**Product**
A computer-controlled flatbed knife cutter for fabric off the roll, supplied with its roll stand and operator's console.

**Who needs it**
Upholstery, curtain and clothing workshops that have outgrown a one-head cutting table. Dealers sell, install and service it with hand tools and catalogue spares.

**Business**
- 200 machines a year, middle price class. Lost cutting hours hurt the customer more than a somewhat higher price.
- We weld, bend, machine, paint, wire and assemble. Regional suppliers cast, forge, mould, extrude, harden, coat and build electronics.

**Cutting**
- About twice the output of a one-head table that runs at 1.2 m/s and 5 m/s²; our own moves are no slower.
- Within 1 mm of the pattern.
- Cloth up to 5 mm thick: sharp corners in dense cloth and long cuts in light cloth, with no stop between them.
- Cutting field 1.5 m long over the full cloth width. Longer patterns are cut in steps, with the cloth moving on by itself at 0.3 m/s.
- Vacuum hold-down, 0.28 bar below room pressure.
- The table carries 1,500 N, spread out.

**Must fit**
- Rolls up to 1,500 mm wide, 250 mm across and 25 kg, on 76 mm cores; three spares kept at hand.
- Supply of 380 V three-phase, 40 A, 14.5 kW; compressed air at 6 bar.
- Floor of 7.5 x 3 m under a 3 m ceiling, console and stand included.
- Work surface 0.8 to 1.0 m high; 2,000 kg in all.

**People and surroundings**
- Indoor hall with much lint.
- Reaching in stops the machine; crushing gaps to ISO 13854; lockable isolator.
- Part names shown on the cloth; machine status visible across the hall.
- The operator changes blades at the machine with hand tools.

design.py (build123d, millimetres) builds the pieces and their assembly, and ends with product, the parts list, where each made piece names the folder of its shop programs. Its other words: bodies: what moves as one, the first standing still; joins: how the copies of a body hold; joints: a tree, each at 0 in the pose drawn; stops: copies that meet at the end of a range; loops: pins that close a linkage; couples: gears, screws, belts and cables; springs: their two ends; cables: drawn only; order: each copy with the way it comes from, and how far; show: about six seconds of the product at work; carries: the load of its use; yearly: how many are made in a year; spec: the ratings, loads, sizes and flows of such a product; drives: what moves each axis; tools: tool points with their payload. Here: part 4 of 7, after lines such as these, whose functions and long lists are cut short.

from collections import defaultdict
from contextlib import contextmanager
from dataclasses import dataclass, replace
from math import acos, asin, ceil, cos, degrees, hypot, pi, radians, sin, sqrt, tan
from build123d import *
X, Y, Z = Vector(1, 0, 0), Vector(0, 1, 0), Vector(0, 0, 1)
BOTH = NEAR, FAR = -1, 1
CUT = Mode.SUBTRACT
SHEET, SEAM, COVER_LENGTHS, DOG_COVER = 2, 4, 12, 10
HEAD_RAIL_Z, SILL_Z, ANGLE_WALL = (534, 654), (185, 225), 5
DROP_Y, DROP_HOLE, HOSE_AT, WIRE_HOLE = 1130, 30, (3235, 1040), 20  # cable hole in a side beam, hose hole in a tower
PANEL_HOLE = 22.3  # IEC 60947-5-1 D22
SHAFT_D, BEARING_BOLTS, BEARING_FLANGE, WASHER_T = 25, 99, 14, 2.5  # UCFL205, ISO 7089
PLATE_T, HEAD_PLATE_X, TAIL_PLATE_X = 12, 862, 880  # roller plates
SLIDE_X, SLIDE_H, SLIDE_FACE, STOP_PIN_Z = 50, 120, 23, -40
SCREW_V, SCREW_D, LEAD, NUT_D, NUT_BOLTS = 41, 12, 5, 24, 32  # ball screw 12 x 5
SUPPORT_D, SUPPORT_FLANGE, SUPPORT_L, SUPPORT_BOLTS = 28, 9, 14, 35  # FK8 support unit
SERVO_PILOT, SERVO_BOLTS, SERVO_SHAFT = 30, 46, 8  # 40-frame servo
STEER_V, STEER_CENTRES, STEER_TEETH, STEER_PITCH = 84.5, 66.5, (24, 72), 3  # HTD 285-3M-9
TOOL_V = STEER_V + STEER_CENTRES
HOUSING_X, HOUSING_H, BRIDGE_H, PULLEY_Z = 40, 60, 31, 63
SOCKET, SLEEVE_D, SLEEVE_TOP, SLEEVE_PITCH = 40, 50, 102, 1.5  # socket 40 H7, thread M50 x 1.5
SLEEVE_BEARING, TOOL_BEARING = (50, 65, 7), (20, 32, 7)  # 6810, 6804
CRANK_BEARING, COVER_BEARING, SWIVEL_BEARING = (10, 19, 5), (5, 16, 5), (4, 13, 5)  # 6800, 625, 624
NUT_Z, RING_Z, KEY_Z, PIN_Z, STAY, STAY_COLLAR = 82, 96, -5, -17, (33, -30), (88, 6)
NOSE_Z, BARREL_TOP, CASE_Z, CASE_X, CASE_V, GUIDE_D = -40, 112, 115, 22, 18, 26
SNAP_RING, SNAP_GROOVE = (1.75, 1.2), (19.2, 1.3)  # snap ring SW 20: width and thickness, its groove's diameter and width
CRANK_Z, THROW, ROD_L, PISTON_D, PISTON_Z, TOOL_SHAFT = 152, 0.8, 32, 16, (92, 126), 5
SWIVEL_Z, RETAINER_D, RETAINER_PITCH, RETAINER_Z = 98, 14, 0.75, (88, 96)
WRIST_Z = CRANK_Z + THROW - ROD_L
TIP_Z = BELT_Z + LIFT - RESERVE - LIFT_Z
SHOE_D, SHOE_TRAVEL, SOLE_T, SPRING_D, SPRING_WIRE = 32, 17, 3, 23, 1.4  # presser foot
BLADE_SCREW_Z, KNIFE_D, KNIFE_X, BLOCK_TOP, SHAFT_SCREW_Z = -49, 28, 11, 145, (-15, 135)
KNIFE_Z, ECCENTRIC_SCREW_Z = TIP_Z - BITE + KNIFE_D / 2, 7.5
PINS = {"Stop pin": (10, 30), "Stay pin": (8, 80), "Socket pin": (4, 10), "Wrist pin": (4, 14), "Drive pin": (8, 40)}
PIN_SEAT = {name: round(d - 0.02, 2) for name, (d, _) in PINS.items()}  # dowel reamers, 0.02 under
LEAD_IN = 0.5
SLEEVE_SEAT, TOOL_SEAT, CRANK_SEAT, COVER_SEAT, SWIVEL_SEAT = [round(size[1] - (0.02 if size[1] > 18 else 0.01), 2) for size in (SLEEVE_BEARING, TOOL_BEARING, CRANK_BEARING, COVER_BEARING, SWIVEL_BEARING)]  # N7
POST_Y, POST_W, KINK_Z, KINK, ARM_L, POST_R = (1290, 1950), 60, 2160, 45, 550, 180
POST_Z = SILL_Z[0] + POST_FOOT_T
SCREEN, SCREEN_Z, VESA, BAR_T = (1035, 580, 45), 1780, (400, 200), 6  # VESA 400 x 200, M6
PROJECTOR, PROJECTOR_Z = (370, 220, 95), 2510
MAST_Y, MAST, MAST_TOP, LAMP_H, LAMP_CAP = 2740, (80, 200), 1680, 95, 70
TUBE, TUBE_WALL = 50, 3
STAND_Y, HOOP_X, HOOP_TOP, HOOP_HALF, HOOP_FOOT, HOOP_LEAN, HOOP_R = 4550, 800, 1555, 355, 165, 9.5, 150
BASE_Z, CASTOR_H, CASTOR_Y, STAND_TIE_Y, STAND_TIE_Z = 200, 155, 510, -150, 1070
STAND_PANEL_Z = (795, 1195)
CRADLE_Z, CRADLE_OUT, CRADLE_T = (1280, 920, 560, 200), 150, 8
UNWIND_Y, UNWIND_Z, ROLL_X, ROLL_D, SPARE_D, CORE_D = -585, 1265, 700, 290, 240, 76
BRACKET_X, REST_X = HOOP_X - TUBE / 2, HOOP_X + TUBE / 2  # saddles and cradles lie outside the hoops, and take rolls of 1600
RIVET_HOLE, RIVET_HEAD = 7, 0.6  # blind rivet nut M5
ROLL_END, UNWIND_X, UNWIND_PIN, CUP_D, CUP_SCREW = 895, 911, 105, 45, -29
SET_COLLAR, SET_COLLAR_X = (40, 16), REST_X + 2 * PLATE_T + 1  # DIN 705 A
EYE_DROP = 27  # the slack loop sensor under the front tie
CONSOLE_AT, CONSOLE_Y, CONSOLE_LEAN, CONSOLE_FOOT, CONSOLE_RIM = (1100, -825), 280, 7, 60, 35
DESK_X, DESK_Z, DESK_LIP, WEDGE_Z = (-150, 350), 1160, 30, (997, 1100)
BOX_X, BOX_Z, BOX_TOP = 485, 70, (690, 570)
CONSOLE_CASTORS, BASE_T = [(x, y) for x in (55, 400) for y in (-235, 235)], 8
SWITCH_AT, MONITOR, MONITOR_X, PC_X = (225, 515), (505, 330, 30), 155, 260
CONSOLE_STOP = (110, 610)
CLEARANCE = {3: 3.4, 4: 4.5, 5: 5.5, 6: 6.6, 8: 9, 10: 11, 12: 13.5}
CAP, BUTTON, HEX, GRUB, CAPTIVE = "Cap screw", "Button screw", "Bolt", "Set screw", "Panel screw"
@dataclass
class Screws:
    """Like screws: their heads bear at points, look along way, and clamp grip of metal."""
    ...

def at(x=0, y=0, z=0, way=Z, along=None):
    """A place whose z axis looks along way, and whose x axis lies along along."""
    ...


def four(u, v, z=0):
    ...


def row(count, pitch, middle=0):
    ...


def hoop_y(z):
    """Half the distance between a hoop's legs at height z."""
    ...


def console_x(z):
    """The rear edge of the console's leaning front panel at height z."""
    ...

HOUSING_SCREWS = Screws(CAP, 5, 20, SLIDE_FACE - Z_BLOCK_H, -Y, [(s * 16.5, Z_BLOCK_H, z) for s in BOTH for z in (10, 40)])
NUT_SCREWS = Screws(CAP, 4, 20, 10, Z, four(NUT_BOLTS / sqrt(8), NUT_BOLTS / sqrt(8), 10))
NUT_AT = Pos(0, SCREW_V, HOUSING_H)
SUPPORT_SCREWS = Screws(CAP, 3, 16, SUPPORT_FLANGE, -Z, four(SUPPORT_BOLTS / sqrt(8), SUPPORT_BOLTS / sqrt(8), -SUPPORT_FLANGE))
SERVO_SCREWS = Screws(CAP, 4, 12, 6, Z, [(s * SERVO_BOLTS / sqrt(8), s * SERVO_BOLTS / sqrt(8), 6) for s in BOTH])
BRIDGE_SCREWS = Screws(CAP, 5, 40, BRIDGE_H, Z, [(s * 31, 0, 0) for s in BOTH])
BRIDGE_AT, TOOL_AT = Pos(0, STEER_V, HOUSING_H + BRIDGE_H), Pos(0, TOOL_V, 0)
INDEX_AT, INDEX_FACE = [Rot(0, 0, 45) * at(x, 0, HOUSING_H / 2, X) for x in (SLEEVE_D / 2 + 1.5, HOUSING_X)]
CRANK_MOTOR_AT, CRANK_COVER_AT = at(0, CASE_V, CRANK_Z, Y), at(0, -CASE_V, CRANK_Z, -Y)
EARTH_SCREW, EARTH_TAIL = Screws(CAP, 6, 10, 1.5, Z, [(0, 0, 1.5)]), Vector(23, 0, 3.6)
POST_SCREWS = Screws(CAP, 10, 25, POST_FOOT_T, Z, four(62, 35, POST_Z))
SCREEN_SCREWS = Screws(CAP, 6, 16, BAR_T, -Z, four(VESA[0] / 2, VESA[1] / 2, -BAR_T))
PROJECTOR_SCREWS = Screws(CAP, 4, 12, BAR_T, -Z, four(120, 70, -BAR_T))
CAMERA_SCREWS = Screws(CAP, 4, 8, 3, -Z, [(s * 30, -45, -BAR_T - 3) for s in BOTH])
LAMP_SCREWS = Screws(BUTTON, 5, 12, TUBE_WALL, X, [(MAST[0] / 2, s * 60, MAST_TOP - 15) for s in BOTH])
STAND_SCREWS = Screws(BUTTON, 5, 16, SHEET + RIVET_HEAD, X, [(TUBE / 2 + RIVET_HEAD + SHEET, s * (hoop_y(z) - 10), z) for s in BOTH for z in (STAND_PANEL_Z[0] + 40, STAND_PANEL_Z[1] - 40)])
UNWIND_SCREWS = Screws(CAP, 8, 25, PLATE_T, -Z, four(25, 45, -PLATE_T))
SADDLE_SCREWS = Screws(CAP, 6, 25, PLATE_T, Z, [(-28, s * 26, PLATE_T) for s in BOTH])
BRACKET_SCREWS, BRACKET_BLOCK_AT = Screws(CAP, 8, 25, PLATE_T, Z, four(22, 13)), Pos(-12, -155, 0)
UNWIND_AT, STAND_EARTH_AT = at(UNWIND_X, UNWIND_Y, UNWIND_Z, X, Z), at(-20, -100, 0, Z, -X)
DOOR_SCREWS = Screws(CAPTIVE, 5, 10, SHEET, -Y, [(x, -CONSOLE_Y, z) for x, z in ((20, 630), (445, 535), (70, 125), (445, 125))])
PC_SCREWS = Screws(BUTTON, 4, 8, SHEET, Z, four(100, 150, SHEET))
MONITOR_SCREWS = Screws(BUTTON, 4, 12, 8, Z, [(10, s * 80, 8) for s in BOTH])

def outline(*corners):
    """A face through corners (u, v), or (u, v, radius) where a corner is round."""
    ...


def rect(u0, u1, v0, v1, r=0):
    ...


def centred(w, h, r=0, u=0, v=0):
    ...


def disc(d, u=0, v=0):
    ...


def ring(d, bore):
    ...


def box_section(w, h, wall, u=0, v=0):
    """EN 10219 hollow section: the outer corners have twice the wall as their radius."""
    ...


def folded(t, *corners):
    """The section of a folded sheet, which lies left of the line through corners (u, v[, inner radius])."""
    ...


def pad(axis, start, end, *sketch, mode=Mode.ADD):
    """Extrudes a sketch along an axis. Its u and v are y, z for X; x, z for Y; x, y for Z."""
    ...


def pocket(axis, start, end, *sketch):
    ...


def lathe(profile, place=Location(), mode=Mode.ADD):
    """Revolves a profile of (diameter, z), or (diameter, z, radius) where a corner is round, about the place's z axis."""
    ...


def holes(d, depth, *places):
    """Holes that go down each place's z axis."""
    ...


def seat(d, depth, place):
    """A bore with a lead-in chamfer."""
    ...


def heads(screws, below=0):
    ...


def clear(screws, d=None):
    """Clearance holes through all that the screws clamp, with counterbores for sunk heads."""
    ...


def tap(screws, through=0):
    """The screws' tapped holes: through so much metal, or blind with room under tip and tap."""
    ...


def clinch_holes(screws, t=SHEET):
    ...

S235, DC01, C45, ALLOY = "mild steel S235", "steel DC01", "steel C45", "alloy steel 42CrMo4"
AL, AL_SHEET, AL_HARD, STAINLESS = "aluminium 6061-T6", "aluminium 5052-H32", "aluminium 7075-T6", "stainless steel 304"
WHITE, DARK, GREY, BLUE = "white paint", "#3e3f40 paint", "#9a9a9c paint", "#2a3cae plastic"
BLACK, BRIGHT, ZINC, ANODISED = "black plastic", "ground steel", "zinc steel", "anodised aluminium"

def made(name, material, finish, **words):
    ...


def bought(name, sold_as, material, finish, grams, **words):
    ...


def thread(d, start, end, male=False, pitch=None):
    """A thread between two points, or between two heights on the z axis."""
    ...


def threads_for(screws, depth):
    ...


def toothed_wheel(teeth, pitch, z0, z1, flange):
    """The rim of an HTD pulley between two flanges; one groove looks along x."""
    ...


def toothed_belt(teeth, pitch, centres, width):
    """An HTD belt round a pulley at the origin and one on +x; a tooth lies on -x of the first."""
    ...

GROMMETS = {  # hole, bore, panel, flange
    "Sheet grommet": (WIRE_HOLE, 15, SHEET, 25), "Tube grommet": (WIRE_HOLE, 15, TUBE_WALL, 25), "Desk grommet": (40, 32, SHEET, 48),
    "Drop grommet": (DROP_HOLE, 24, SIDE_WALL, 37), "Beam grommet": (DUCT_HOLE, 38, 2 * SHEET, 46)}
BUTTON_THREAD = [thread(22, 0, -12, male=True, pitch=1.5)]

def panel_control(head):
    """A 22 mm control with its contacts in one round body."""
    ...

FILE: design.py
@made("Steering housing", AL, ANODISED)
def make_steering_housing():
    w, flat = HOUSING_X, HOUSING_X * tan(radians(22.5))
    _, outer, width = SLEEVE_BEARING
    with BuildPart() as housing:
        pad(Z, 0, HOUSING_H, outline((-w, SLIDE_FACE), (w, SLIDE_FACE), (w, TOOL_V + flat), (flat, TOOL_V + w), (-flat, TOOL_V + w), (-w, TOOL_V + flat)))
        pocket(Z, 0, HOUSING_H, disc(outer - 4, 0, TOOL_V))
        seat(SLEEVE_SEAT, width, TOOL_AT * at(z=HOUSING_H))
        seat(SLEEVE_SEAT, width, TOOL_AT * at(way=-Z))
        seat(NUT_D, HOUSING_H, NUT_AT)
        pocket(Z, 0, HOUSING_H, centred(44, 46, 10, 0, STEER_V + 2))  # saves weight
        holes(8, 14, TOOL_AT * INDEX_FACE)
        holes(PIN_SEAT["Stay pin"], 15, TOOL_AT * at(*STAY, HOUSING_H))
        holes(PINS["Stay pin"][0] - 0.2, 18, TOOL_AT * at(*STAY, HOUSING_H))
        for screws in (HOUSING_SCREWS, NUT_SCREWS.at(NUT_AT), BRIDGE_SCREWS.at(BRIDGE_AT)):
            tap(screws)
    return housing.part


@made("Motor bridge", AL, ANODISED)
def make_motor_bridge():
    with BuildPart() as bridge:
        pad(Z, -BRIDGE_H, 0, centred(78, 42, 3))
        pocket(Z, -BRIDGE_H, -7, centred(46, 44))
        seat(SERVO_PILOT, 7, at())
        tap(SERVO_SCREWS, 7)
        holes(6.5, BRIDGE_H, *heads(BRIDGE_SCREWS))  # oversize, to tension the belt
    return bridge.part


BALL_SCREW = "ball screw and nut 12 x 5, thread 160 long, 3.8 kN"
SUPPORT = "ball screw support unit FK8 with paired angular contact bearings"


@bought("Ball screw", BALL_SCREW, "steel", BRIGHT, 155, threads=[thread(8, SUPPORT_L - 2, SUPPORT_L + 6, male=True, pitch=1)])
def make_ball_screw():
    """Its origin is that of its support unit."""
    z = -SUPPORT_FLANGE
    with BuildPart() as screw:
        lathe([(0, z - 160), (SCREW_D, z - 160), (SCREW_D, z), (8, z), (8, SUPPORT_L + 6), (6, SUPPORT_L + 6), (6, 34), (0, 34)])
    return screw.part


@bought("Ball nut", BALL_SCREW, "steel", BRIGHT, 130)
def make_ball_nut():
    with BuildPart() as nut:
        lathe([(SCREW_D + 0.2, -25), (NUT_D - 1, -25), (NUT_D - 0.04, -24.5), (NUT_D - 0.04, 0), (40, 0), (40, 10), (SCREW_D + 0.2, 10)])
        pad(Z, -25, 10, centred(42, 30), mode=Mode.INTERSECT)
        clear(NUT_SCREWS)
    return nut.part


@bought("Support housing", SUPPORT, "steel", "black steel", 110)
def make_support_housing():
    with BuildPart() as housing:
        pad(Z, -SUPPORT_FLANGE, 0, centred(35, 35, 3))
        pad(Z, 0, SUPPORT_L - 0.5, disc(SUPPORT_D - 0.04))
        pocket(Z, -SUPPORT_FLANGE, SUPPORT_L, disc(14.1))
        clear(SUPPORT_SCREWS)
    return housing.part


@bought("Support rings", SUPPORT, "bearing steel", BRIGHT, 20)
def make_support_rings():
    with BuildPart() as rings:
        pad(Z, -SUPPORT_FLANGE, SUPPORT_L, ring(14, 8))
    return rings.part


@bought("Coupling", "clamp-type disc coupling 20 x 25, bores 6 and 8, 1 N m", "aluminium", "aluminium", 18)
def make_coupling():
    with BuildPart() as coupling:
        lathe([(6, 0), (20, 0), (20, 10), (16, 10), (16, 15), (20, 15), (20, 25), (SERVO_SHAFT, 25), (SERVO_SHAFT, 13), (6, 13)])
        pocket(X, 0, 10, rect(-0.5, 0.5, 0, 10), rect(-0.5, 0.5, 15, 25))  # clamp slits
    return coupling.part


Z_SERVO = "AC servo motor 230 V 100 W 0.32 N m, 17-bit encoder, with 24 V holding brake"
C_SERVO = "AC servo motor 230 V 100 W 0.32 N m, 17-bit encoder"
TOOL_MOTOR = "brushless motor 48 V 150 W 0.08 N m, 18000 rpm, with Hall sensors"
Z_MOTOR_L, C_MOTOR_L, TOOL_MOTOR_L = 115, 85, 62
TOOL_MOTOR_D, TOOL_LEAD_Z, ANVIL_HOLE, ROTOR_ROOM = 36, 45, 6, 45


def small_flange(shaft):
    pad(Z, 0, SERVO_SCREWS.grip, centred(40, 40, 2))
    pad(Z, -2.5, 0, disc(SERVO_PILOT - 0.04))
    pocket(Z, -2.5, ROTOR_ROOM, disc(shaft + 0.1))
    clear(SERVO_SCREWS)


def small_servo(length):
    with BuildPart() as case:
        pad(Z, SERVO_SCREWS.grip, length, centred(40, 40, 4))
        pocket(Z, SERVO_SCREWS.grip, length, *[centred(16, 16, 4, x, y) for x, y, _ in four(20, 20)])
        small_flange(SERVO_SHAFT)
    return case.part


@bought("Z motor", Z_SERVO, "steel", "black paint", 690)
def make_z_motor():
    return small_servo(Z_MOTOR_L)


@bought("C motor", C_SERVO, "steel", "black paint", 470)
def make_c_motor():
    return small_servo(C_MOTOR_L)


def rotor(shaft, length):
    with BuildPart() as part:
        lathe([(0, -length), (shaft - 1, -length), (shaft, LEAD_IN - length), (shaft, ROTOR_ROOM - 0.1), (0, ROTOR_ROOM - 0.1)])
    return part.part


@bought("Z rotor", Z_SERVO, "steel", BRIGHT, 28)
@bought("C rotor", C_SERVO, "steel", BRIGHT, 28)
def make_servo_rotor():
    return rotor(SERVO_SHAFT, 25)


@bought("Tool motor", TOOL_MOTOR, "steel", "chrome", 275)
def make_tool_motor():
    """Ordered with its lead at the side and its back open to the shaft's end, where an anvil pin takes the force of pressing."""
    with BuildPart() as case:
        pad(Z, SERVO_SCREWS.grip, TOOL_MOTOR_L, disc(TOOL_MOTOR_D))
        pocket(Z, ROTOR_ROOM, TOOL_MOTOR_L, disc(ANVIL_HOLE))
        with Locations((0, 0, TOOL_MOTOR_L)), PolarLocations(11, 8):
            Cylinder(2.5, 6, mode=CUT)  # cooling holes
        small_flange(TOOL_SHAFT)
    return case.part


@bought("Tool rotor", TOOL_MOTOR, "steel", BRIGHT, 13)
def make_tool_rotor():
    return rotor(TOOL_SHAFT, 40)


PULLEY_SCREW_Z = 15.5


@bought("Motor pulley", "timing pulley HTD 3M, 24 teeth, 9 mm belt, bore 8", "aluminium", "aluminium", 14, threads=[thread(4, (4, 0, PULLEY_SCREW_Z), (8, 0, PULLEY_SCREW_Z))])
def make_motor_pulley():
    with BuildPart() as pulley:
        toothed_wheel(STEER_TEETH[0], STEER_PITCH, 1, 11, 1)
        pad(Z, 12, 20, disc(16))
        pocket(Z, 0, 20, disc(SERVO_SHAFT))
        holes(4, 6, at(8, 0, PULLEY_SCREW_Z, X))
    return pulley.part


@bought("Sleeve pulley", "timing pulley HTD 3M, 72 teeth, 9 mm belt, bore 50", "aluminium", "aluminium", 80, threads=[thread(4, (25, 0, PULLEY_SCREW_Z), (32, 0, PULLEY_SCREW_Z))])
def make_sleeve_pulley():
    with BuildPart() as pulley:
        toothed_wheel(STEER_TEETH[1], STEER_PITCH, 1, 11, 1)
        pad(Z, HOUSING_H - PULLEY_Z, 0, disc(54))
        pad(Z, 12, NUT_Z - PULLEY_Z, disc(64))
        pocket(Z, -5, 25, disc(SLEEVE_D + 0.04))
        holes(4, 9, at(32, 0, PULLEY_SCREW_Z, X))
    return pulley.part


@bought("Steering belt", "timing belt round-tooth 3 mm, 9 wide, endless, 285 long, 95 teeth", "rubber", "black rubber", 6)
def make_steering_belt():
    return toothed_belt(STEER_TEETH, STEER_PITCH, STEER_CENTRES, 9)


SLEEVE = [(SOCKET + 1, -10), (53, -10), (54, -9.5), (54, 0), (SLEEVE_D, 0), (SLEEVE_D, SLEEVE_TOP - 1), (SLEEVE_D - 2, SLEEVE_TOP), (SOCKET + 2, SLEEVE_TOP), (SOCKET, SLEEVE_TOP - 1), (SOCKET, -9.5)]
SLEEVE_NUT = [(SLEEVE_D, 0), (63, 0), (64, 0.5), (64, 7.5), (63, 8), (SLEEVE_D, 8)]
RING_RELIEF, RING_LIP, TOOL_SHOULDER = (6, 10.5), BARREL_TOP - RING_Z, 29
LOCK_RING = [
    (SLEEVE_D, 0), (63, 0), (64, 0.5), (64, 17), (62, 18), (TOOL_SHOULDER, 18), (TOOL_SHOULDER, RING_LIP), (SOCKET + 1, RING_LIP),
    (SOCKET + 1, RING_RELIEF[1]), (SLEEVE_D + 1, RING_RELIEF[1]), (SLEEVE_D + 1, RING_RELIEF[0]), (SLEEVE_D, RING_RELIEF[0])]


@made("Steering sleeve", ALLOY, "blackened steel", threads=[thread(SLEEVE_D, SLEEVE_TOP, NUT_Z - 1.5, male=True, pitch=SLEEVE_PITCH)])
def make_steering_sleeve():
    with BuildPart() as sleeve:
        lathe(SLEEVE)
        holes(PIN_SEAT["Socket pin"], 9, at(0, 27, KEY_Z, Y))
        holes(8.5, 9, INDEX_AT)  # the index sensor's mark
    return sleeve.part


@made("Sleeve nut", AL_HARD, "aluminium", threads=[thread(SLEEVE_D, 0, 8, pitch=SLEEVE_PITCH)])
def make_sleeve_nut():
    """Knurled and set with thread locker; it preloads both bearings through the pulley."""
    with BuildPart() as nut:
        lathe(SLEEVE_NUT)
    return nut.part


@made("Lock ring", AL_HARD, "aluminium", threads=[thread(SLEEVE_D, 0, RING_RELIEF[0], pitch=SLEEVE_PITCH)])
def make_lock_ring():
    """Knurled and captive on the tool; its lip clamps the bearings' outer rings in the barrel, and so the barrel's collar on the sleeve."""
    with BuildPart() as nut:
        lathe(LOCK_RING)
    return nut.part


# ---------------------------------------------------------------- tools

BARREL_D, BARREL_RIM, NOSE_D, BUSH = SOCKET - 0.03, BARREL_TOP - 0.5, 26, (12, 16, 16)
KEYWAY, GROOVE, PISTON_SLOT = (4.05, 16.5), (4.04, 2, 16), (CRANK_BEARING[2] + 0.3, WRIST_Z - 6.8)  # width, floor, length
PISTON_ROOF, PISTON_THREAD, SWIVEL_TOP, NOSE_SCREW_Z = 109, RETAINER_Z[1] + 0.5, SWIVEL_Z + SWIVEL_BEARING[2], NOSE_Z + BUSH[2] / 2
TOOL_SEAT_Z = BARREL_TOP - 2 * TOOL_BEARING[2]
SNAP_Z = (TOOL_SEAT_Z - SNAP_GROOVE[1], TOOL_SEAT_Z)
BARREL = [
    (BUSH[1] + 1, NOSE_Z), (NOSE_D - 2, NOSE_Z), (NOSE_D, NOSE_Z + 1), (NOSE_D, -10), (BARREL_D - 2, -10), (BARREL_D, -9), (BARREL_D, SLEEVE_TOP), (47, SLEEVE_TOP), (47, SLEEVE_TOP + 4),
    (SOCKET, SLEEVE_TOP + 4), (SOCKET, BARREL_RIM), (33, BARREL_RIM), (TOOL_SEAT, BARREL_RIM - LEAD_IN), (TOOL_SEAT, TOOL_SEAT_Z), (TOOL_SHOULDER, TOOL_SEAT_Z), (TOOL_SHOULDER, 94),
    (22, 94), (22, 0), (14.5, 0), (14.5, NOSE_Z + BUSH[2]), (BUSH[1], NOSE_Z + BUSH[2]), (BUSH[1], NOSE_Z + LEAD_IN)]
GUIDE_TUBE = [
    (PISTON_D, 95), (19, 95), (20.01, 95.5), (20.01, BARREL_TOP), (23, BARREL_TOP), (23, CASE_Z), (GUIDE_D + 0.04, CASE_Z), (GUIDE_D + 0.04, CASE_Z + 11),
    (GUIDE_D - 0.5, CASE_Z + 12), (PISTON_D + 1, CASE_Z + 12), (PISTON_D, CASE_Z + 11.5)]
PISTON = [
    (RETAINER_D, PISTON_Z[0]), (15.4, PISTON_Z[0]), (PISTON_D - 0.04, PISTON_Z[0] + 0.3), (PISTON_D - 0.04, PISTON_Z[1] - 0.5), (15.2, PISTON_Z[1]), (0, PISTON_Z[1]), (0, PISTON_ROOF), (10, PISTON_ROOF),
    (10, SWIVEL_TOP), (SWIVEL_SEAT, SWIVEL_TOP), (SWIVEL_SEAT, SWIVEL_Z), (RETAINER_D - RETAINER_PITCH, SWIVEL_Z - 0.3), (RETAINER_D - RETAINER_PITCH, PISTON_THREAD), (RETAINER_D, PISTON_THREAD)]
RETAINER = [(10.4, RETAINER_Z[0]), (RETAINER_D, RETAINER_Z[0]), (RETAINER_D, RETAINER_Z[1]), (12.6, RETAINER_Z[1] + 0.5), (12.6, SWIVEL_Z), (10.4, SWIVEL_Z)]
HOLDER = [(6, -55), (11, -55), (11.96, -54.5), (11.96, 86.5), (11, 87), (9, 87), (9, 96), (6.5, 96), (6.5, SWIVEL_Z), (0, SWIVEL_Z), (0, -43), (6, -43)]
KEY_D, TONGUE, TONGUE_R = 10, 4, (2.3, 6.5)
STEERING_KEY = [(0, TONGUE_R[0]), (KEY_D - 0.6, TONGUE_R[0]), (KEY_D - 0.6, TONGUE_R[1]), (KEY_D + 0.03, 7), (KEY_D + 0.03, 11.8), (0, 11.8)]
SHOE_TOP, SHOE_BORE = -10 - SHOE_TRAVEL, NOSE_D + 0.15
SHOE = [(8, TIP_Z), (SHOE_D - 8, TIP_Z), (SHOE_D, TIP_Z + 2.5), (SHOE_D, SHOE_TOP - 0.5), (SHOE_D - 1, SHOE_TOP), (SHOE_BORE + 1, SHOE_TOP), (SHOE_BORE, SHOE_TOP - 0.5), (SHOE_BORE, TIP_Z + SOLE_T), (8, TIP_Z + SOLE_T)]
WEB_D, WEB_FLAT, WEB_TOP, RAM_HOLE = 24, 6.5, 13, 8
ECCENTRIC = [(0, -2.5), (9.4, -2.5), (10.01, -2.2), (10.01, 2.5), (12.5, 2.5), (12.5, 3), (WEB_D, 3), (WEB_D, WEB_TOP - 0.5), (WEB_D - 1, WEB_TOP), (0, WEB_TOP)]
DRIVE_SHAFT = [(TOOL_SHAFT, -20), (11, -20), (12, -19.5), (12, 139.5), (11, 140), (TOOL_SHAFT, 140), (TOOL_SHAFT, 104), (0, 104), (0, -9), (TOOL_SHAFT, -9)]
SWIVEL_SCREW = Screws(CAP, 4, 12, SWIVEL_BEARING[2], Z, [(0, 0, SWIVEL_TOP)])
GREASE_PLUG = Screws(BUTTON, 4, 6, 0, Z, [(0, 0, CRANK_Z + CASE_X)])
KNIFE_SCREW = Screws(BUTTON, 4, 6, 0.3, X, [(KNIFE_X + 0.3, 0, KNIFE_Z)])


@made("Tool barrel", AL_HARD, "dark grey anodised aluminium")
def make_tool_barrel():
    with BuildPart() as barrel:
        lathe(BARREL)
        pocket(Y, KEYWAY[1], SOCKET, centred(KEYWAY[0], 20, KEYWAY[0] / 2, 0, -10))  # keyway for the socket's pin
        holes(KEY_D, 9, at(0, NOSE_D / 2, PIN_Z, Y))
        holes(4, 8, at(0, NOSE_D / 2, NOSE_SCREW_Z, Y))
    return barrel.part


@made("Guide tube", "phosphor bronze", "bronze")
def make_guide_tube():
    with BuildPart() as tube:
        lathe(GUIDE_TUBE)
        pocket(Z, *SNAP_Z, ring(GUIDE_D, SNAP_GROOVE[0]))
    return tube.part


@bought("Snap ring", "shaft snap ring SW 20 x 1.2, groove 19.2 x 1.3", "spring steel", "black steel", 1.1, flexible=True)
def make_snap_ring():
    """Keeps the guide tube, and with it the tool's head, in the bearings' inner rings."""
    (width, t), (d, _) = SNAP_RING, SNAP_GROOVE
    with BuildPart() as clip:
        pad(Z, 0, t, ring(d + 2 * width, d))
        pocket(Z, 0, t, rect(0, d, -1, 1))
    return clip.part


def tool_head(half, top):
    """The block of a tool that doesn't turn. Its collar lands on the stay pin unless the pin finds the one hole."""
    d, t = STAY_COLLAR
    pad(Z, CASE_Z, top, centred(2 * CASE_X, 2 * half))
    with BuildSketch(Plane.XY.offset(CASE_Z)) as collar:
        Circle(d / 2)
        with Locations(STAY):
            Circle(8)
        fillet([v for v in collar.vertices() if abs(hypot(v.X, v.Y) - d / 2) < 0.01 and v.Y < -1], 9)
    extrude(collar.sketch, amount=t)
    holes(PINS["Stay pin"][0] + 0.2, t, at(*STAY, CASE_Z + t))
    seat(GUIDE_D, 12, at(z=CASE_Z, way=-Z))


@made("Crank case", AL, ANODISED)
def make_crank_case():
    with BuildPart() as case:
        tool_head(CASE_V, CRANK_Z + CASE_X)
        pocket(Z, CASE_Z, CRANK_Z - 6, disc(25))
        seat(SERVO_PILOT, CASE_V, CRANK_MOTOR_AT)
        seat(SERVO_PILOT, CASE_V, CRANK_COVER_AT)
        tap(SERVO_SCREWS.at(CRANK_MOTOR_AT))
        tap(SERVO_SCREWS.at(CRANK_COVER_AT))
        tap(GREASE_PLUG, 8)  # grease runs down the rod to the wrist pin and the piston
    return case.part


@made("Crank cover", AL, ANODISED)
def make_crank_cover():
    with BuildPart() as cover:
        pad(Z, 0, SERVO_SCREWS.grip, centred(2 * CASE_X, 2 * CASE_X, 3))
        pad(Z, -2, 0, disc(SERVO_PILOT - 0.04))
        seat(COVER_SEAT, COVER_BEARING[2], at(z=-2, way=-Z))
        pocket(Z, 0, 4.5, disc(13))
        pocket(Z, 0, SERVO_SCREWS.grip, disc(RAM_HOLE))  # way for a press sleeve to the inner ring; the sealed bearing shuts the case
        clear(SERVO_SCREWS)
    return cover.part


@made("Eccentric", ALLOY, BRIGHT)
def make_eccentric():
    """Its bore lies THROW off its axis: a stroke of 1.6. The web balances what turns and half of what goes up and down."""
    with BuildPart() as eccentric:
        lathe(ECCENTRIC)
        pocket(Z, 0, WEB_TOP, rect(WEB_FLAT, WEB_D, -WEB_D, WEB_D))
        holes(TOOL_SHAFT, 2 * WEB_TOP, at(-THROW, 0, WEB_TOP))
        holes(3, 6, at(WEB_FLAT, 0, ECCENTRIC_SCREW_Z, X))
    return eccentric.part


@made("Connecting rod", AL_HARD, "aluminium")
def make_connecting_rod():
    big, small, half = 11.5, 4.5, CRANK_BEARING[2] / 2
    with BuildPart() as rod:
        with BuildSketch():
            Circle(big)
            with Locations((-ROD_L / 2, 0)):
                SlotCenterToCenter(ROD_L, 2 * small)
            fillet([v for v in vertices() if abs(hypot(v.X, v.Y) - big) < 0.01 and v.X < 0], 5)
        extrude(amount=half, both=True)
        seat(CRANK_SEAT, 2 * half, at(z=half))
        holes(6, 2 * half, at(-ROD_L, 0, half))
    return rod.part


@bought("Rod liner", "oil-filled sintered bronze bush 4 x 6 x 5", "sintered bronze", "bronze", 0.6)
def make_rod_liner():
    with BuildPart() as liner:
        pad(Z, -2.5, 2.5, ring(6.02, 4.03))  # r7, E7
    return liner.part


@made("Piston", AL_HARD, "dark grey anodised aluminium", threads=[thread(RETAINER_D, PISTON_Z[0], PISTON_THREAD, pitch=RETAINER_PITCH)])
def make_piston():
    with BuildPart() as piston:
        lathe(PISTON)
        pocket(Z, PISTON_SLOT[1], PISTON_Z[1], centred(20, PISTON_SLOT[0]))
        holes(PIN_SEAT["Wrist pin"], PISTON_D, at(0, PISTON_D / 2, WRIST_Z, Y))
    return piston.part


@made("Bearing retainer", ALLOY, "blackened steel", threads=[thread(RETAINER_D, *RETAINER_Z, male=True, pitch=RETAINER_PITCH)])
def make_bearing_retainer():
    """Clamps the swivel bearing's outer ring against its shoulder in the piston."""
    with BuildPart() as retainer:
        lathe(RETAINER)
        holes(2, 3, at(RETAINER_D / 2, 0, RETAINER_Z[0] + 2.2, X))  # for a pin spanner
    return retainer.part


@made("Blade holder", AL_HARD, "dark grey anodised aluminium")
def make_blade_holder():
    with BuildPart() as holder:
        lathe(HOLDER)
        tap(SWIVEL_SCREW)
        pocket(Y, GROOVE[1], 7, centred(GROOVE[0], GROOVE[2], GROOVE[0] / 2, 0, PIN_Z + THROW))  # the barrel's key steers it
        holes(7.5, BUSH[0], *[at(BUSH[0] / 2, 0, z, X) for z in row(8, 10, 42)])  # less mass to shake
        holes(3, 5, at(6, 0, BLADE_SCREW_Z, X))
    return holder.part


@made("Steering key", "phosphor bronze", "bronze")
def make_steering_key():
    """Pressed into the barrel; the flanks of its tongue run greased in the holder's groove."""
    with BuildPart() as key:
        lathe(STEERING_KEY)
        pocket(Z, *TONGUE_R, *[rect(s * TONGUE / 2, s * KEY_D, -KEY_D, KEY_D) for s in BOTH])
    return key.part


@made("Presser foot", "acetal (POM)", BLACK)
def make_presser_foot():
    """Glides on the cloth and keeps it from rising with the blade; it comes off for a change of blades."""
    with BuildPart() as shoe:
        lathe(SHOE)
        pocket(Y, 0, SHOE_D, centred(4.2, SHOE_TRAVEL + 4.2, 2.1, 0, NOSE_SCREW_Z - SHOE_TRAVEL / 2))  # it hangs on the nose's set screw
    return shoe.part


@made("Foot spring", "spring steel", BRIGHT)
def make_foot_spring():
    with BuildPart() as spring:
        pad(Z, 0, NOSE_Z - TIP_Z - SOLE_T, ring(SPRING_D, SPRING_D - 2 * SPRING_WIRE))
    return spring.part


@bought("Holder bush", "sintered bronze bush 12 x 16 x 16", "sintered bronze", "bronze", 9)
def make_holder_bush():
    with BuildPart() as bush:
        pad(Z, NOSE_Z, NOSE_Z + BUSH[2], ring(BUSH[1] + 0.04, BUSH[0]))  # s7
    return bush.part


@bought("Oscillating blade", "carbide oscillating knife blade, 6 mm round shank, 20 mm edge", "tungsten carbide", BRIGHT, 7)
def make_oscillating_blade():
    heel = TIP_Z + 20
    with BuildPart() as blade:
        for z, width, back in ((heel, 4.5, -1.8), (TIP_Z, 0.6, -0.3)):
            with BuildSketch(Plane.XY.offset(z)):
                Polygon((-0.3, back), (0.3, back), (0.3, back + 0.6 * width), (0, back + width), (-0.3, back + 0.6 * width), align=None)  # bevelled edge
        loft(ruled=True)
        pad(Z, heel, HOLDER[-1][1], disc(5.98))
        pocket(X, 2.5, 4, centred(8, 8, 0, 0, BLADE_SCREW_Z))
    return blade.part


@made("Motor block", AL, ANODISED)
def make_motor_block():
    with BuildPart() as block:
        tool_head(CASE_X, BLOCK_TOP)
        pocket(Z, CASE_Z, BLOCK_TOP, disc(17))
        seat(SERVO_PILOT, 3, at(z=BLOCK_TOP))
        tap(SERVO_SCREWS.at(at(z=BLOCK_TOP)))
        holes(6.5, CASE_X, at(0, CASE_X, SHAFT_SCREW_Z[1], Y))  # way to the shaft's set screw
    return block.part


@made("Drive shaft", AL_HARD, "aluminium")
def make_drive_shaft():
    with BuildPart() as shaft:
        lathe(DRIVE_SHAFT)
        holes(3, 5, *[at(0, 6, z, Y) for z in SHAFT_SCREW_Z])
    return shaft.part


MITRE = "miniature mitre gearbox 1:1, 18 mm, with spigot 16"


@bought("Mitre case", MITRE, "aluminium", "dark grey anodised aluminium", 30)
def make_mitre_case():
    with BuildPart() as case:
        pad(X, -9, 9, outline((-9, NOSE_Z), (-9, KNIFE_Z - 7, 7), (9, KNIFE_Z - 7, 7), (9, NOSE_Z)))
        pad(Z, NOSE_Z, NOSE_Z + BUSH[2] - 1, disc(BUSH[1] - 0.03))
        pocket(Y, BUSH[1] / 2 - 1, BUSH[1], centred(BUSH[1], 5, 0, 0, NOSE_SCREW_Z))  # the set screw's flat clocks it
        pocket(Z, KNIFE_Z, 0, disc(TOOL_SHAFT + 0.1))
        pocket(X, -6, 9, disc(7.1, 0, KNIFE_Z))
    return case.part


@bought("Mitre input", MITRE, "steel", BRIGHT, 9)
def make_mitre_input():
    with BuildPart() as shaft:
        pad(Z, KNIFE_Z + 4, -10, disc(TOOL_SHAFT))
    return shaft.part


@bought("Mitre output", MITRE, "steel", BRIGHT, 6, threads=threads_for(KNIFE_SCREW, 8))
def make_mitre_output():
    with BuildPart() as shaft:
        lathe([(0, -5.9), (7, -5.9), (7, 9.2), (12, 9.2), (12, KNIFE_X), (0, KNIFE_X)], at(0, 0, KNIFE_Z, X))
        tap(KNIFE_SCREW, 8)
    return shaft.part


@bought("Round blade", "carbide round knife blade 28 x 0.3", "tungsten carbide", BRIGHT, 2.5)
def make_round_blade():
    """It runs KNIFE_X beside the steering axis."""
    with BuildPart() as blade:
        lathe([(4.1, 0), (KNIFE_D - 3, 0), (KNIFE_D, 0.15), (KNIFE_D - 3, 0.3), (4.1, 0.3)])
    return blade.part


# ---------------------------------------------------------------- projector frame and signal column

POST_IN_Z = POST_Z + 90
POST_HOLES, MAST_HOLE = [at(-POST_W / 2, 0, POST_IN_Z, -X), at(POST_W / 2, 0, SCREEN_Z, X)], at(-MAST[0] / 2, 0, POST_IN_Z, -X)


@made("Post", S235, DARK)
def make_post():
    tip = (-ARM_L * sin(radians(KINK)), KINK_Z + ARM_L * cos(radians(KINK)))
    with BuildPart() as post:
        with BuildLine(Plane.XZ) as path:
            FilletPolyline((0, POST_Z), (0, KINK_Z), tip, radius=POST_R)
        sweep(box_section(POST_W, POST_W, TUBE_WALL).moved(Pos(0, 0, POST_Z)), path.wire())
        holes(WIRE_HOLE, TUBE_WALL, *POST_HOLES)
    return post.part


@made("Post foot", S235, DARK)
def make_post_foot():
    with BuildPart() as foot:
        pad(Z, SILL_Z[0], POST_Z, centred(160, 220, 10))
        clear(POST_SCREWS)
    return foot.part


@made("Projector bridge", S235, DARK)
def make_projector_bridge():
    with BuildPart() as bridge:
        pad(Y, POST_Y[0] + POST_W / 2, POST_Y[1] - POST_W / 2, box_section(TUBE, TUBE, TUBE_WALL))
    return bridge.part


@made("Screen bar", S235, DARK)
def make_screen_bar():
    with BuildPart() as bar:
        pad(Z, -BAR_T, 0, centred(POST_Y[1] - POST_Y[0] + 30, 50))
        clear(SCREEN_SCREWS.at(Pos(0, VESA[1] / 2, 0)))
    return bar.part


@made("Projector plate", S235, DARK)
def make_projector_plate():
    with BuildPart() as plate:
        pad(Z, -BAR_T, 0, centred(280, 170, 8))
        clear(PROJECTOR_SCREWS)
        tap(CAMERA_SCREWS, BAR_T)
    return plate.part


@bought("Screen", "flat screen 46 inch, 230 V 90 W, VESA 400 x 200", "ABS", "#262626 plastic", 11000, threads=threads_for(SCREEN_SCREWS, 14))
def make_screen():
    w, h, t = SCREEN
    with BuildPart() as screen:
        pad(Z, 0, t - 20, centred(w - 200, h - 160, 20))
        pad(Z, t - 20, t, centred(w, h, 5))
        pocket(Z, t - 2, t, centred(w - 24, h - 24))
        tap(SCREEN_SCREWS, 14)
    return screen.part


BEAMER, LENS = "short-throw projector 230 V 300 W, 4000 lm", (50, 60)

@bought("Projector", BEAMER, "ABS", "white plastic", 3600, threads=threads_for(PROJECTOR_SCREWS, 9))
def make_projector():
    w, h, t = PROJECTOR
    with BuildPart() as case:
        pad(Z, 0, t, centred(w, h, 20))
        fillet(case.edges().group_by(Axis.Z)[-1], 10)
        pocket(Z, LENS[1] - 35, t, centred(90, 80, 10, LENS[0], -h / 2))  # lens well
        pocket(Z, t - 2, t, centred(110, 24, 4, -30, h / 2 - 32))  # keypad
        pocket(X, w / 2 - 3, w / 2, *[centred(5, 50, 0, y, t / 2 - 4) for y in row(12, 13)])  # air outlet
        tap(PROJECTOR_SCREWS, 9)
    return case.part


@bought("Projector lens", BEAMER, "ABS", BLACK, 400)
def make_projector_lens():
    with BuildPart() as lens:
        lathe([(0, 0), (60, 0), (60, 14), (68, 20), (68, 34), (56, 34), (52, 30), (0, 30)], at(LENS[0], 40 - PROJECTOR[1] / 2, LENS[1], -Y))
    return lens.part


@bought("Camera", "industrial camera 20 MP with wide lens, Ethernet-powered 4 W", "aluminium", "black paint", 260)
def make_camera():
    y = CAMERA_SCREWS.points[0][1]
    with BuildPart() as camera:
        pad(Z, -BAR_T - 3, -BAR_T, centred(74, 24, 4, 0, y))
        pad(Z, -BAR_T - 44, -BAR_T, centred(44, 44, 3, 0, y))
        pad(Y, y - 60, y, disc(34, 0, -BAR_T - 24))
        clear(CAMERA_SCREWS)
    return camera.part


@made("Signal column", S235, WHITE)
def make_signal_column():
    with BuildPart() as column:
        pad(Z, POST_Z, MAST_TOP, box_section(*MAST, TUBE_WALL))
        holes(WIRE_HOLE, TUBE_WALL, MAST_HOLE)
        clear(LAMP_SCREWS)
    return column.part


LAMP = "rectangular LED status lamp 200 x 80, 24 V 6 W, with blue cap"


@bought("Status lamp", LAMP, "PC", "#dfe8f4 plastic", 500, threads=threads_for(LAMP_SCREWS, 12))
def make_status_lamp():
    with BuildPart() as lamp:
        pad(Z, MAST_TOP, MAST_TOP + LAMP_H, centred(*MAST, 6))
        pad(Z, MAST_TOP - 30, MAST_TOP, rect(4 - MAST[0] / 2, MAST[0] / 2 - TUBE_WALL, 4 - MAST[1] / 2, MAST[1] / 2 - 4, 5))
        tap(LAMP_SCREWS, 12)
    return lamp.part


@bought("Lamp cap", LAMP, "PC", "#3c5274 plastic", 250)
def make_lamp_cap():
    with BuildPart() as cap:
        pad(Z, MAST_TOP + LAMP_H, MAST_TOP + LAMP_H + LAMP_CAP, centred(*MAST, 6))
        fillet(cap.edges().group_by(Axis.Z)[-1], 4)
    return cap.part


# ---------------------------------------------------------------- roll stand


@made("Hoop", S235, DARK)
def make_hoop():
    foot = hoop_y(HOOP_FOOT)
    with BuildPart() as hoop:
        with BuildLine(Plane.YZ) as path:
            FilletPolyline((-foot, HOOP_FOOT), (-HOOP_HALF, HOOP_TOP), (HOOP_HALF, HOOP_TOP), (foot, HOOP_FOOT), radius=HOOP_R)
        sweep(box_section(TUBE, TUBE, TUBE_WALL).moved(Pos(0, -foot, HOOP_FOOT) * Rot(-HOOP_LEAN, 0, 0)), path.wire())
        holes(RIVET_HOLE, TUBE_WALL, *heads(STAND_SCREWS, STAND_SCREWS.grip))
    return hoop.part


BASE_HALF = hoop_y(BASE_Z) - TUBE / 2 / cos(radians(HOOP_LEAN))


@made("Hoop base", S235, DARK)
def make_hoop_base():
    mitre = TUBE * tan(radians(HOOP_LEAN))
    with BuildPart() as base:
        pad(Y, -BASE_HALF - TUBE, BASE_HALF + TUBE, box_section(TUBE, TUBE, TUBE_WALL))
        pad(X, -TUBE, TUBE, outline((-BASE_HALF - mitre, -TUBE), (BASE_HALF + mitre, -TUBE), (BASE_HALF - mitre, TUBE), (mitre - BASE_HALF, TUBE)), mode=Mode.INTERSECT)
        holes(14, TUBE_WALL, *[at(0, s * CASTOR_Y, -TUBE / 2, -Z) for s in BOTH])
    return base.part


@made("Castor pad", S235, DARK)
def make_castor_pad():
    with BuildPart() as block:
        pad(Z, CASTOR_H, BASE_Z - TUBE / 2, centred(40, 60))
        pocket(Z, CASTOR_H, BASE_Z, disc(12))
    return block.part


@made("Stand tie", S235, DARK)
def make_stand_tie():
    with BuildPart() as bar:
        pad(X, -BRACKET_X, BRACKET_X, box_section(TUBE, TUBE, TUBE_WALL))
        holes(5.5, TUBE_WALL, at(100, 0, -TUBE / 2, -Z))  # weld vent
    return bar.part


@made("Sensor tab", S235, DARK)
def make_sensor_tab():
    with BuildPart() as tab:
        pad(Z, -BAR_T, 0, outline((-25, -20, 8), (25, -20, 8), (25, EYE_DROP), (-25, EYE_DROP)))
        holes(18.4, BAR_T, at())
    return tab.part


@made("Stand panel", DC01, WHITE)
def make_stand_panel():
    z0, z1 = STAND_PANEL_Z
    with BuildPart() as panel:
        pad(X, TUBE / 2 + RIVET_HEAD, TUBE / 2 + STAND_SCREWS.grip, outline((-hoop_y(z0) - 5, z0, 8), (hoop_y(z0) + 5, z0, 8), (hoop_y(z1) + 5, z1, 8), (-hoop_y(z1) - 5, z1, 8)))
        clear(STAND_SCREWS)
    return panel.part


@made("Cradle", S235, DARK)
def make_cradle():
    """Its origin is the axis of the shaft that lies in it; a pair takes a roll of 25 kg."""
    r, root, lean = SHAFT_D / 2, 7 - CRADLE_OUT, tan(radians(HOOP_LEAN))
    with BuildPart() as cradle:
        pad(X, -CRADLE_T / 2, CRADLE_T / 2, outline(
            (root + 35 * lean, -35), (20, -35, 20), (60, -10, 6), (60, 16, 6), (r + 0.5, 16, 4), (r + 0.5, -r, r + 0.5), (-r - 0.5, -r, r + 0.5), (-r - 0.5, 25, 4), (root - 25 * lean, 25)))
    return cradle.part


TO_LEG = UNWIND_Y + hoop_y(UNWIND_Z) - 5


@made("Unwinder bracket", S235, DARK)
def make_unwinder_bracket():
    """z = 0 is the gear motor's face; x points up, and -y to the hoop's leg."""
    with BuildPart() as bracket:
        pad(Z, -PLATE_T, 0, outline((-60, TO_LEG), (60, TO_LEG), (60, 70, 30), (-60, 70, 30)))
        holes(CUP_D + 5, PLATE_T, at())
        clear(UNWIND_SCREWS)
        clear(BRACKET_SCREWS.at(BRACKET_BLOCK_AT))
        tap(EARTH_SCREW.at(STAND_EARTH_AT), PLATE_T)
    return bracket.part


@made("Bracket block", S235, DARK)
def make_bracket_block():
    """The bracket is screwed to it with a shaft lying in saddles and cup"""
    with BuildPart() as block:
        pad(Z, REST_X + PLATE_T - UNWIND_X, -PLATE_T, centred(70, 50))
        tap(BRACKET_SCREWS)
    return block.part


def saddle_outline(root, r):
    """A plate with an open notch, whose floor lies r under the axis; x points up."""
    return outline((-50, root), (25, root), (25, -r - 0.3, 3), (-r, -r - 0.3, r + 0.3), (-r, r + 0.3, r + 0.3), (25, r + 0.3, 3), (25, 40, 8), (-50, 40, 8))


@made("Saddle arm", S235, DARK)
def make_saddle_arm():
    with BuildPart() as arm:
        pad(Z, -PLATE_T, 0, saddle_outline(TO_LEG, SHAFT_D / 2 + 3))
        tap(SADDLE_SCREWS, PLATE_T)
    return arm.part


@made("Saddle", "acetal (POM)", BLACK)
def make_saddle():
    """The open plain bearing at each end of the roll shaft"""
    with BuildPart() as saddle:
        pad(Z, 0, PLATE_T, saddle_outline(-40, SHAFT_D / 2 + 0.05))
        clear(SADDLE_SCREWS)
    return saddle.part


CUP_FLOOR, CUP_BORE, STUB_D = ROLL_END + 2 - UNWIND_X, SHAFT_D + 0.2, SHAFT_D - 0.03
DRIVE_CUP = [
    (0, CUP_FLOOR), (CUP_BORE, CUP_FLOOR), (CUP_BORE, -40), (CUP_BORE + 4, -42), (CUP_D - 2, -42), (CUP_D, -41), (CUP_D, -2), (STUB_D + 2, -2), (STUB_D, -1),
    (STUB_D, UNWIND_PIN + 11), (STUB_D - 2, UNWIND_PIN + 12), (0, UNWIND_PIN + 12)]


@made("Drive cup", C45, "blackened steel")
def make_drive_cup():
    """Pinned in the gear motor. A roll shaft that is lowered into the saddles drops into its open side, and is locked by one set screw"""
    with BuildPart() as cup:
        lathe(DRIVE_CUP)
        pocket(Z, -CUP_D, CUP_FLOOR, rect(0, CUP_D, -CUP_BORE / 2, CUP_BORE / 2))
        holes(8, 14, at(0, CUP_D / 2, CUP_SCREW, Y))
        holes(PIN_SEAT["Drive pin"], SHAFT_D, at(SHAFT_D / 2, 0, UNWIND_PIN, X))
    return cup.part


@made("Roll shaft", C45, BRIGHT)
def make_roll_shaft():
    with BuildPart() as shaft:
        pad(X, -ROLL_END, ROLL_END, disc(SHAFT_D))
    return shaft.part


@bought("Set collar", "set collar DIN 705 A 25 x 40 x 16", "steel", ZINC, 90, threads=[thread(8, (0, SHAFT_D / 2, SET_COLLAR[1] / 2), (0, SET_COLLAR[0] / 2, SET_COLLAR[1] / 2))])
def make_set_collar():
    d, width = SET_COLLAR
    with BuildPart() as collar:
        pad(Z, 0, width, ring(d, SHAFT_D + 0.04))
        holes(8, 10, at(0, d / 2, width / 2, Y))
    return collar.part


CORE_CONE = [(26.2, -24), (CORE_D - 12, -24), (CORE_D + 4, 8), (50, 8), (50, 23), (48, 24), (26.2, 24), (25.2, 23.5), (25.2, -23.5)]
CONE_SCREW_Z = 16


@made("Core cone", AL, "aluminium")
def make_core_cone():
    with BuildPart() as cone:
        lathe(CORE_CONE)
        holes(6, 15, at(0, 25, CONE_SCREW_Z, Y))
    return cone.part


def fabric_roll(d):
    with BuildPart() as roll:
        pad(X, -ROLL_X, ROLL_X, ring(d, CORE_D))
    return roll.part


@bought("Fabric roll", "roll of fabric 1400 x 290 on a 76 core", "fabric", "#8e8f91 fabric", 26000, prop=True)
def make_fabric_roll():
    return fabric_roll(ROLL_D)


@bought("Spare roll", "roll of fabric 1400 x 240 on a 76 core", "fabric", "#7d7e80 fabric", 17000, prop=True)
def make_spare_roll():
    return fabric_roll(SPARE_D)


WORM_DRIVE = "worm gear motor 380 V 180 W, gearbox 30:1, hollow shaft 25, 24 N m"


@bought("Unwinder motor", WORM_DRIVE, "aluminium", DARK, 7400, threads=threads_for(UNWIND_SCREWS, 16))
def make_unwinder_motor():
    with BuildPart() as case:
        pad(Z, 0, 92, rect(-60, 60, -60, 85, 14))
        lathe([(0, 60), (70, 60), (70, 80), (90, 80), (90, 100), (116, 104), (116, 270), (96, 284), (0, 284)], at(0, 50, 60, -X))
        pad(Z, 110, 150, centred(80, 80, 6, -170, 50))  # terminal box
        pocket(Z, 0, 92, disc(40.1))
        tap(UNWIND_SCREWS, 16)
    return case.part


@bought("Unwinder output", WORM_DRIVE, "steel", BRIGHT, 700)
def make_unwinder_output():
    with BuildPart() as hub:
        pad(Z, 1, UNWIND_PIN + 12, ring(40, SHAFT_D))
        holes(PINS["Drive pin"][0], 40, at(20, 0, UNWIND_PIN, X))
    return hub.part


def castor(wheel, width, height, trail, m, stem):
    axle, head = wheel / 2 - height, width + 16
    with BuildPart() as part:
        lathe([(0, -12), (head, -12), (head, 0), (m, 0), (m, stem), (0, stem)])
        pad(Y, -width / 2 - 5, width / 2 + 5, outline((-head / 2, -10), (trail - 10, axle - 10, 6), (trail + 12, axle - 10, 6), (trail + 12, -10)))
        pocket(Y, -width / 2 - 2, width / 2 + 2, rect(-wheel, wheel, -height, -15))
        pad(Y, -width / 2 - 7, width / 2 + 7, disc(12, trail, axle))
        lathe([(0, -width / 2), (wheel - 8, -width / 2), (wheel, 4 - width / 2), (wheel, width / 2 - 4), (wheel - 8, width / 2), (0, width / 2)], at(trail, 0, axle, Y))
        pad(Z, -14, -11, rect(trail, trail + wheel / 2, -width / 2, width / 2, 3))  # brake pedal
    return part.part


@bought("Stand castor", "swivel castor 125 x 32, stem M12 x 25, brake, 100 kg", "steel", "black paint", 950, threads=[thread(12, 0, 25, male=True)])
def make_stand_castor():
    return castor(125, 32, CASTOR_H, 40, 12, 25)


# ---------------------------------------------------------------- console


@bought("Console castor", "swivel castor 50 x 18, stem M8 x 15, brake, 40 kg", "steel", "black paint", 170, threads=[thread(8, 0, 15, male=True)])
def make_console_castor():
    return castor(50, 18, BOX_Z, 20, 8, 15)


@made("Console front", DC01, WHITE)
def make_console_front():
    """Built upright; it leans CONSOLE_LEAN toward the operator."""
    lean = radians(CONSOLE_LEAN)
    length = (DESK_Z - SHEET - CONSOLE_FOOT - CONSOLE_RIM * sin(lean)) / cos(lean)
    with BuildPart() as front:
        pad(Z, 0, length, folded(SHEET, (CONSOLE_RIM, CONSOLE_Y), (0, CONSOLE_Y), (0, -CONSOLE_Y), (CONSOLE_RIM, -CONSOLE_Y)))
    return front.part


BASE_TOP = BOX_Z + SHEET + BASE_T
MONITOR_AT, PC_AT, DESK_HOLE_X = Pos(MONITOR_X, 0, DESK_Z), Pos(PC_X, 0, BASE_TOP), 280
INLETS = {"mains": Pos(110, 0, BASE_TOP), "data": Pos(122, 45, BASE_TOP), "projector": Pos(98, 90, BASE_TOP), "screen": Pos(130, 135, BASE_TOP), "stop": Pos(104, 180, BASE_TOP)}
CONSOLE_EARTH_AT, CONSOLE_STOP_AT = at(110, -60, BASE_TOP, Z, -Y), at(CONSOLE_STOP[0], CONSOLE_Y, CONSOLE_STOP[1], Y)


@made("Desk top", DC01, WHITE)
def make_desk_top():
    with BuildPart() as top:
        pad(Y, -CONSOLE_Y, CONSOLE_Y, folded(SHEET, (DESK_X[1], DESK_Z), (DESK_X[0], DESK_Z), (DESK_X[0], DESK_Z - DESK_LIP)))
        clinch_holes(MONITOR_SCREWS.at(MONITOR_AT))
        holes(GROMMETS["Desk grommet"][0], SHEET, at(DESK_HOLE_X, 0, DESK_Z))
    return top.part


WEDGE = [(console_x(WEDGE_Z[0]), WEDGE_Z[0]), (DESK_X[1], WEDGE_Z[1]), (DESK_X[1], DESK_Z - SHEET)]
BOX = [(console_x(BOX_Z), BOX_Z), (BOX_X, BOX_Z, 30), (BOX_X, BOX_TOP[1], 30), (console_x(BOX_TOP[0]), BOX_TOP[0])]


@made("Desk side", DC01, DARK)
def make_desk_side():
    with BuildPart() as side:
        pad(Y, -SHEET / 2, SHEET / 2, outline(*WEDGE, (console_x(DESK_Z - SHEET), DESK_Z - SHEET)))
    return side.part


@made("Desk floor", DC01, DARK)
def make_desk_floor():
    with BuildPart() as floor:
        pad(Y, SHEET - CONSOLE_Y, CONSOLE_Y - SHEET, folded(SHEET, *WEDGE))
    return floor.part


@made("Console wrap", DC01, DARK)
def make_console_wrap():
    with BuildPart() as wrap:
        pad(Y, SHEET - CONSOLE_Y, CONSOLE_Y - SHEET, folded(SHEET, *[(*c[:2], c[2] - SHEET) if len(c) > 2 else c for c in BOX]))
        holes(CLEARANCE[8], SHEET, *[at(x, y, BOX_Z + SHEET) for x, y in CONSOLE_CASTORS])
        holes(28, SHEET + BASE_T, *INLETS.values(), CONSOLE_EARTH_AT)
    return wrap.part


@made("Console base", S235, DARK)
def make_console_base():
    """Takes the castors, the computer and the glands, and keeps the console's weight low"""
    with BuildPart() as base:
        pad(Z, BOX_Z + SHEET, BASE_TOP, rect(CONSOLE_RIM, BOX_X - 35, 10 - CONSOLE_Y, CONSOLE_Y - 10, 6))
        holes(8, BASE_T, *[at(x, y, BASE_TOP) for x, y in CONSOLE_CASTORS])
        holes(16, BASE_T, *INLETS.values())  # M16 x 1.5, EN 60423
        tap(PC_SCREWS.at(PC_AT), BASE_T)
        tap(EARTH_SCREW.at(CONSOLE_EARTH_AT), BASE_T)
    return base.part


DESK_LEADS, LEADS_Y, LEADS_OUT = {0: 7, 10: 3, -10: 3}, 60, 12  # where each lies, and its diameter
FRONT_AT = Pos(0, 0, CONSOLE_FOOT) * Rot(0, -CONSOLE_LEAN, 0)


@bought("Cord grip", "self-adhesive cord grip for three leads", "PA6", BLACK, 9)
def make_cord_grip():
    with BuildPart() as grip:
        pad(X, 0, 2, centred(50, 30, 3))
        pad(Z, -8, 8, rect(0, LEADS_OUT + 7, -16, 16, 2))
        pocket(Z, -8, 8, *[disc(d, LEADS_OUT, y) for y, d in DESK_LEADS.items()])
    return grip.part


def console_sheet():
    pad(Y, -CONSOLE_Y, SHEET - CONSOLE_Y, outline(*BOX))
    pocket(Y, -CONSOLE_Y, 0, *[centred(145, 8, 4, x, z) for x in row(2, 160, PC_X) for z in row(7, 16, 215)])


@made("Console side", DC01, DARK)
def make_console_side():
    with BuildPart() as side:
        console_sheet()
        pocket(Y, -CONSOLE_Y, 0, disc(PANEL_HOLE, *CONSOLE_STOP))
    return side.part


@made("Console door", DC01, DARK)
def make_console_door():
    with BuildPart() as door:
        console_sheet()
        clear(DOOR_SCREWS)
        pocket(Y, -CONSOLE_Y, 0, disc(PANEL_HOLE, *SWITCH_AT))
    return door.part


@made("Console tie", S235, DARK)
def make_console_tie():
    with BuildPart() as bar:
        pad(Z, SHEET - 2 * CONSOLE_Y, -SHEET, disc(12))
        tap(replace(DOOR_SCREWS, way=Z, points=[(0, 0, 0)]))
    return bar.part


@bought("Console switch", "rotary mains switch 22 mm, plate 64, 2 poles 230 V 10 A", "PA6", "grey plastic", 90, threads=BUTTON_THREAD)
def make_console_switch():
    with BuildPart() as switch:
        panel_control([(44, 0), (44, 14), (0, 14)])
        pad(Z, 0, 5, centred(64, 64, 8))
        pad(Z, 14, 28, centred(10, 42, 4))
    return switch.part


@bought("Computer", "industrial computer 230 V 200 W, three video outputs, with foot flanges", "steel", "black paint", 7000)
def make_computer():
    with BuildPart() as computer:
        pad(Z, 0, SHEET, centred(220, 340, 4))
        pad(Z, 0, 350, centred(170, 360, 5))
        clear(PC_SCREWS)
    return computer.part


@bought("Monitor", "monitor 24 inch, 230 V 25 W, on its stand", "ABS", "#202024 plastic", 4200)
def make_monitor():
    w, h, t = MONITOR
    with BuildPart() as monitor:
        pad(Z, 0, 8, centred(150, 200, 30, 10, 0))
        pad(Z, 8, 240, centred(24, 70, 8, t / 2 + 10, 0))
        pad(X, -t / 2, t / 2, centred(w, h, 5, 0, 42 + h / 2))
        pocket(X, -t / 2, 2 - t / 2, centred(w - 20, h - 26, 0, 0, 45 + h / 2))
        clear(MONITOR_SCREWS)
    return monitor.part


@bought("Keyboard", "USB keyboard", "ABS", BLACK, 550)
def make_keyboard():
    with BuildPart() as keyboard:
        pad(Z, 0, 14, centred(130, 410, 6))
        pad(Z, 14, 19, *[centred(16, 16, 0, x, y) for x in row(5, 22) for y in row(20, 19.5)])
    return keyboard.part


@bought("Mouse", "USB mouse", "ABS", BLACK, 90)
def make_mouse():
    with BuildPart() as mouse:
        pad(Z, 0, 32, centred(110, 60, 28))
        fillet(mouse.edges().group_by(Axis.Z)[-1], 20)
    return mouse.part


# ---------------------------------------------------------------- standard parts

STANDARD = {CAP: "ISO4762", BUTTON: "ISO7380", HEX: "ISO4017", GRUB: "ISO4026"}
CAP_HEAD = {3: (5.5, 2.5), 4: (7, 3), 5: (8.5, 4), 6: (10, 5), 8: (13, 6), 10: (16, 8), 12: (18, 10)}  # across, key
BUTTON_HEAD = {3: (5.7, 1.65, 2), 4: (7.6, 2.2, 2.5), 5: (9.5, 2.75, 3), 6: (10.5, 3.3, 4)}  # across, high, key
BOLT_HEAD = {10: (16, 6.4), 12: (18, 7.5)}  # flats, high
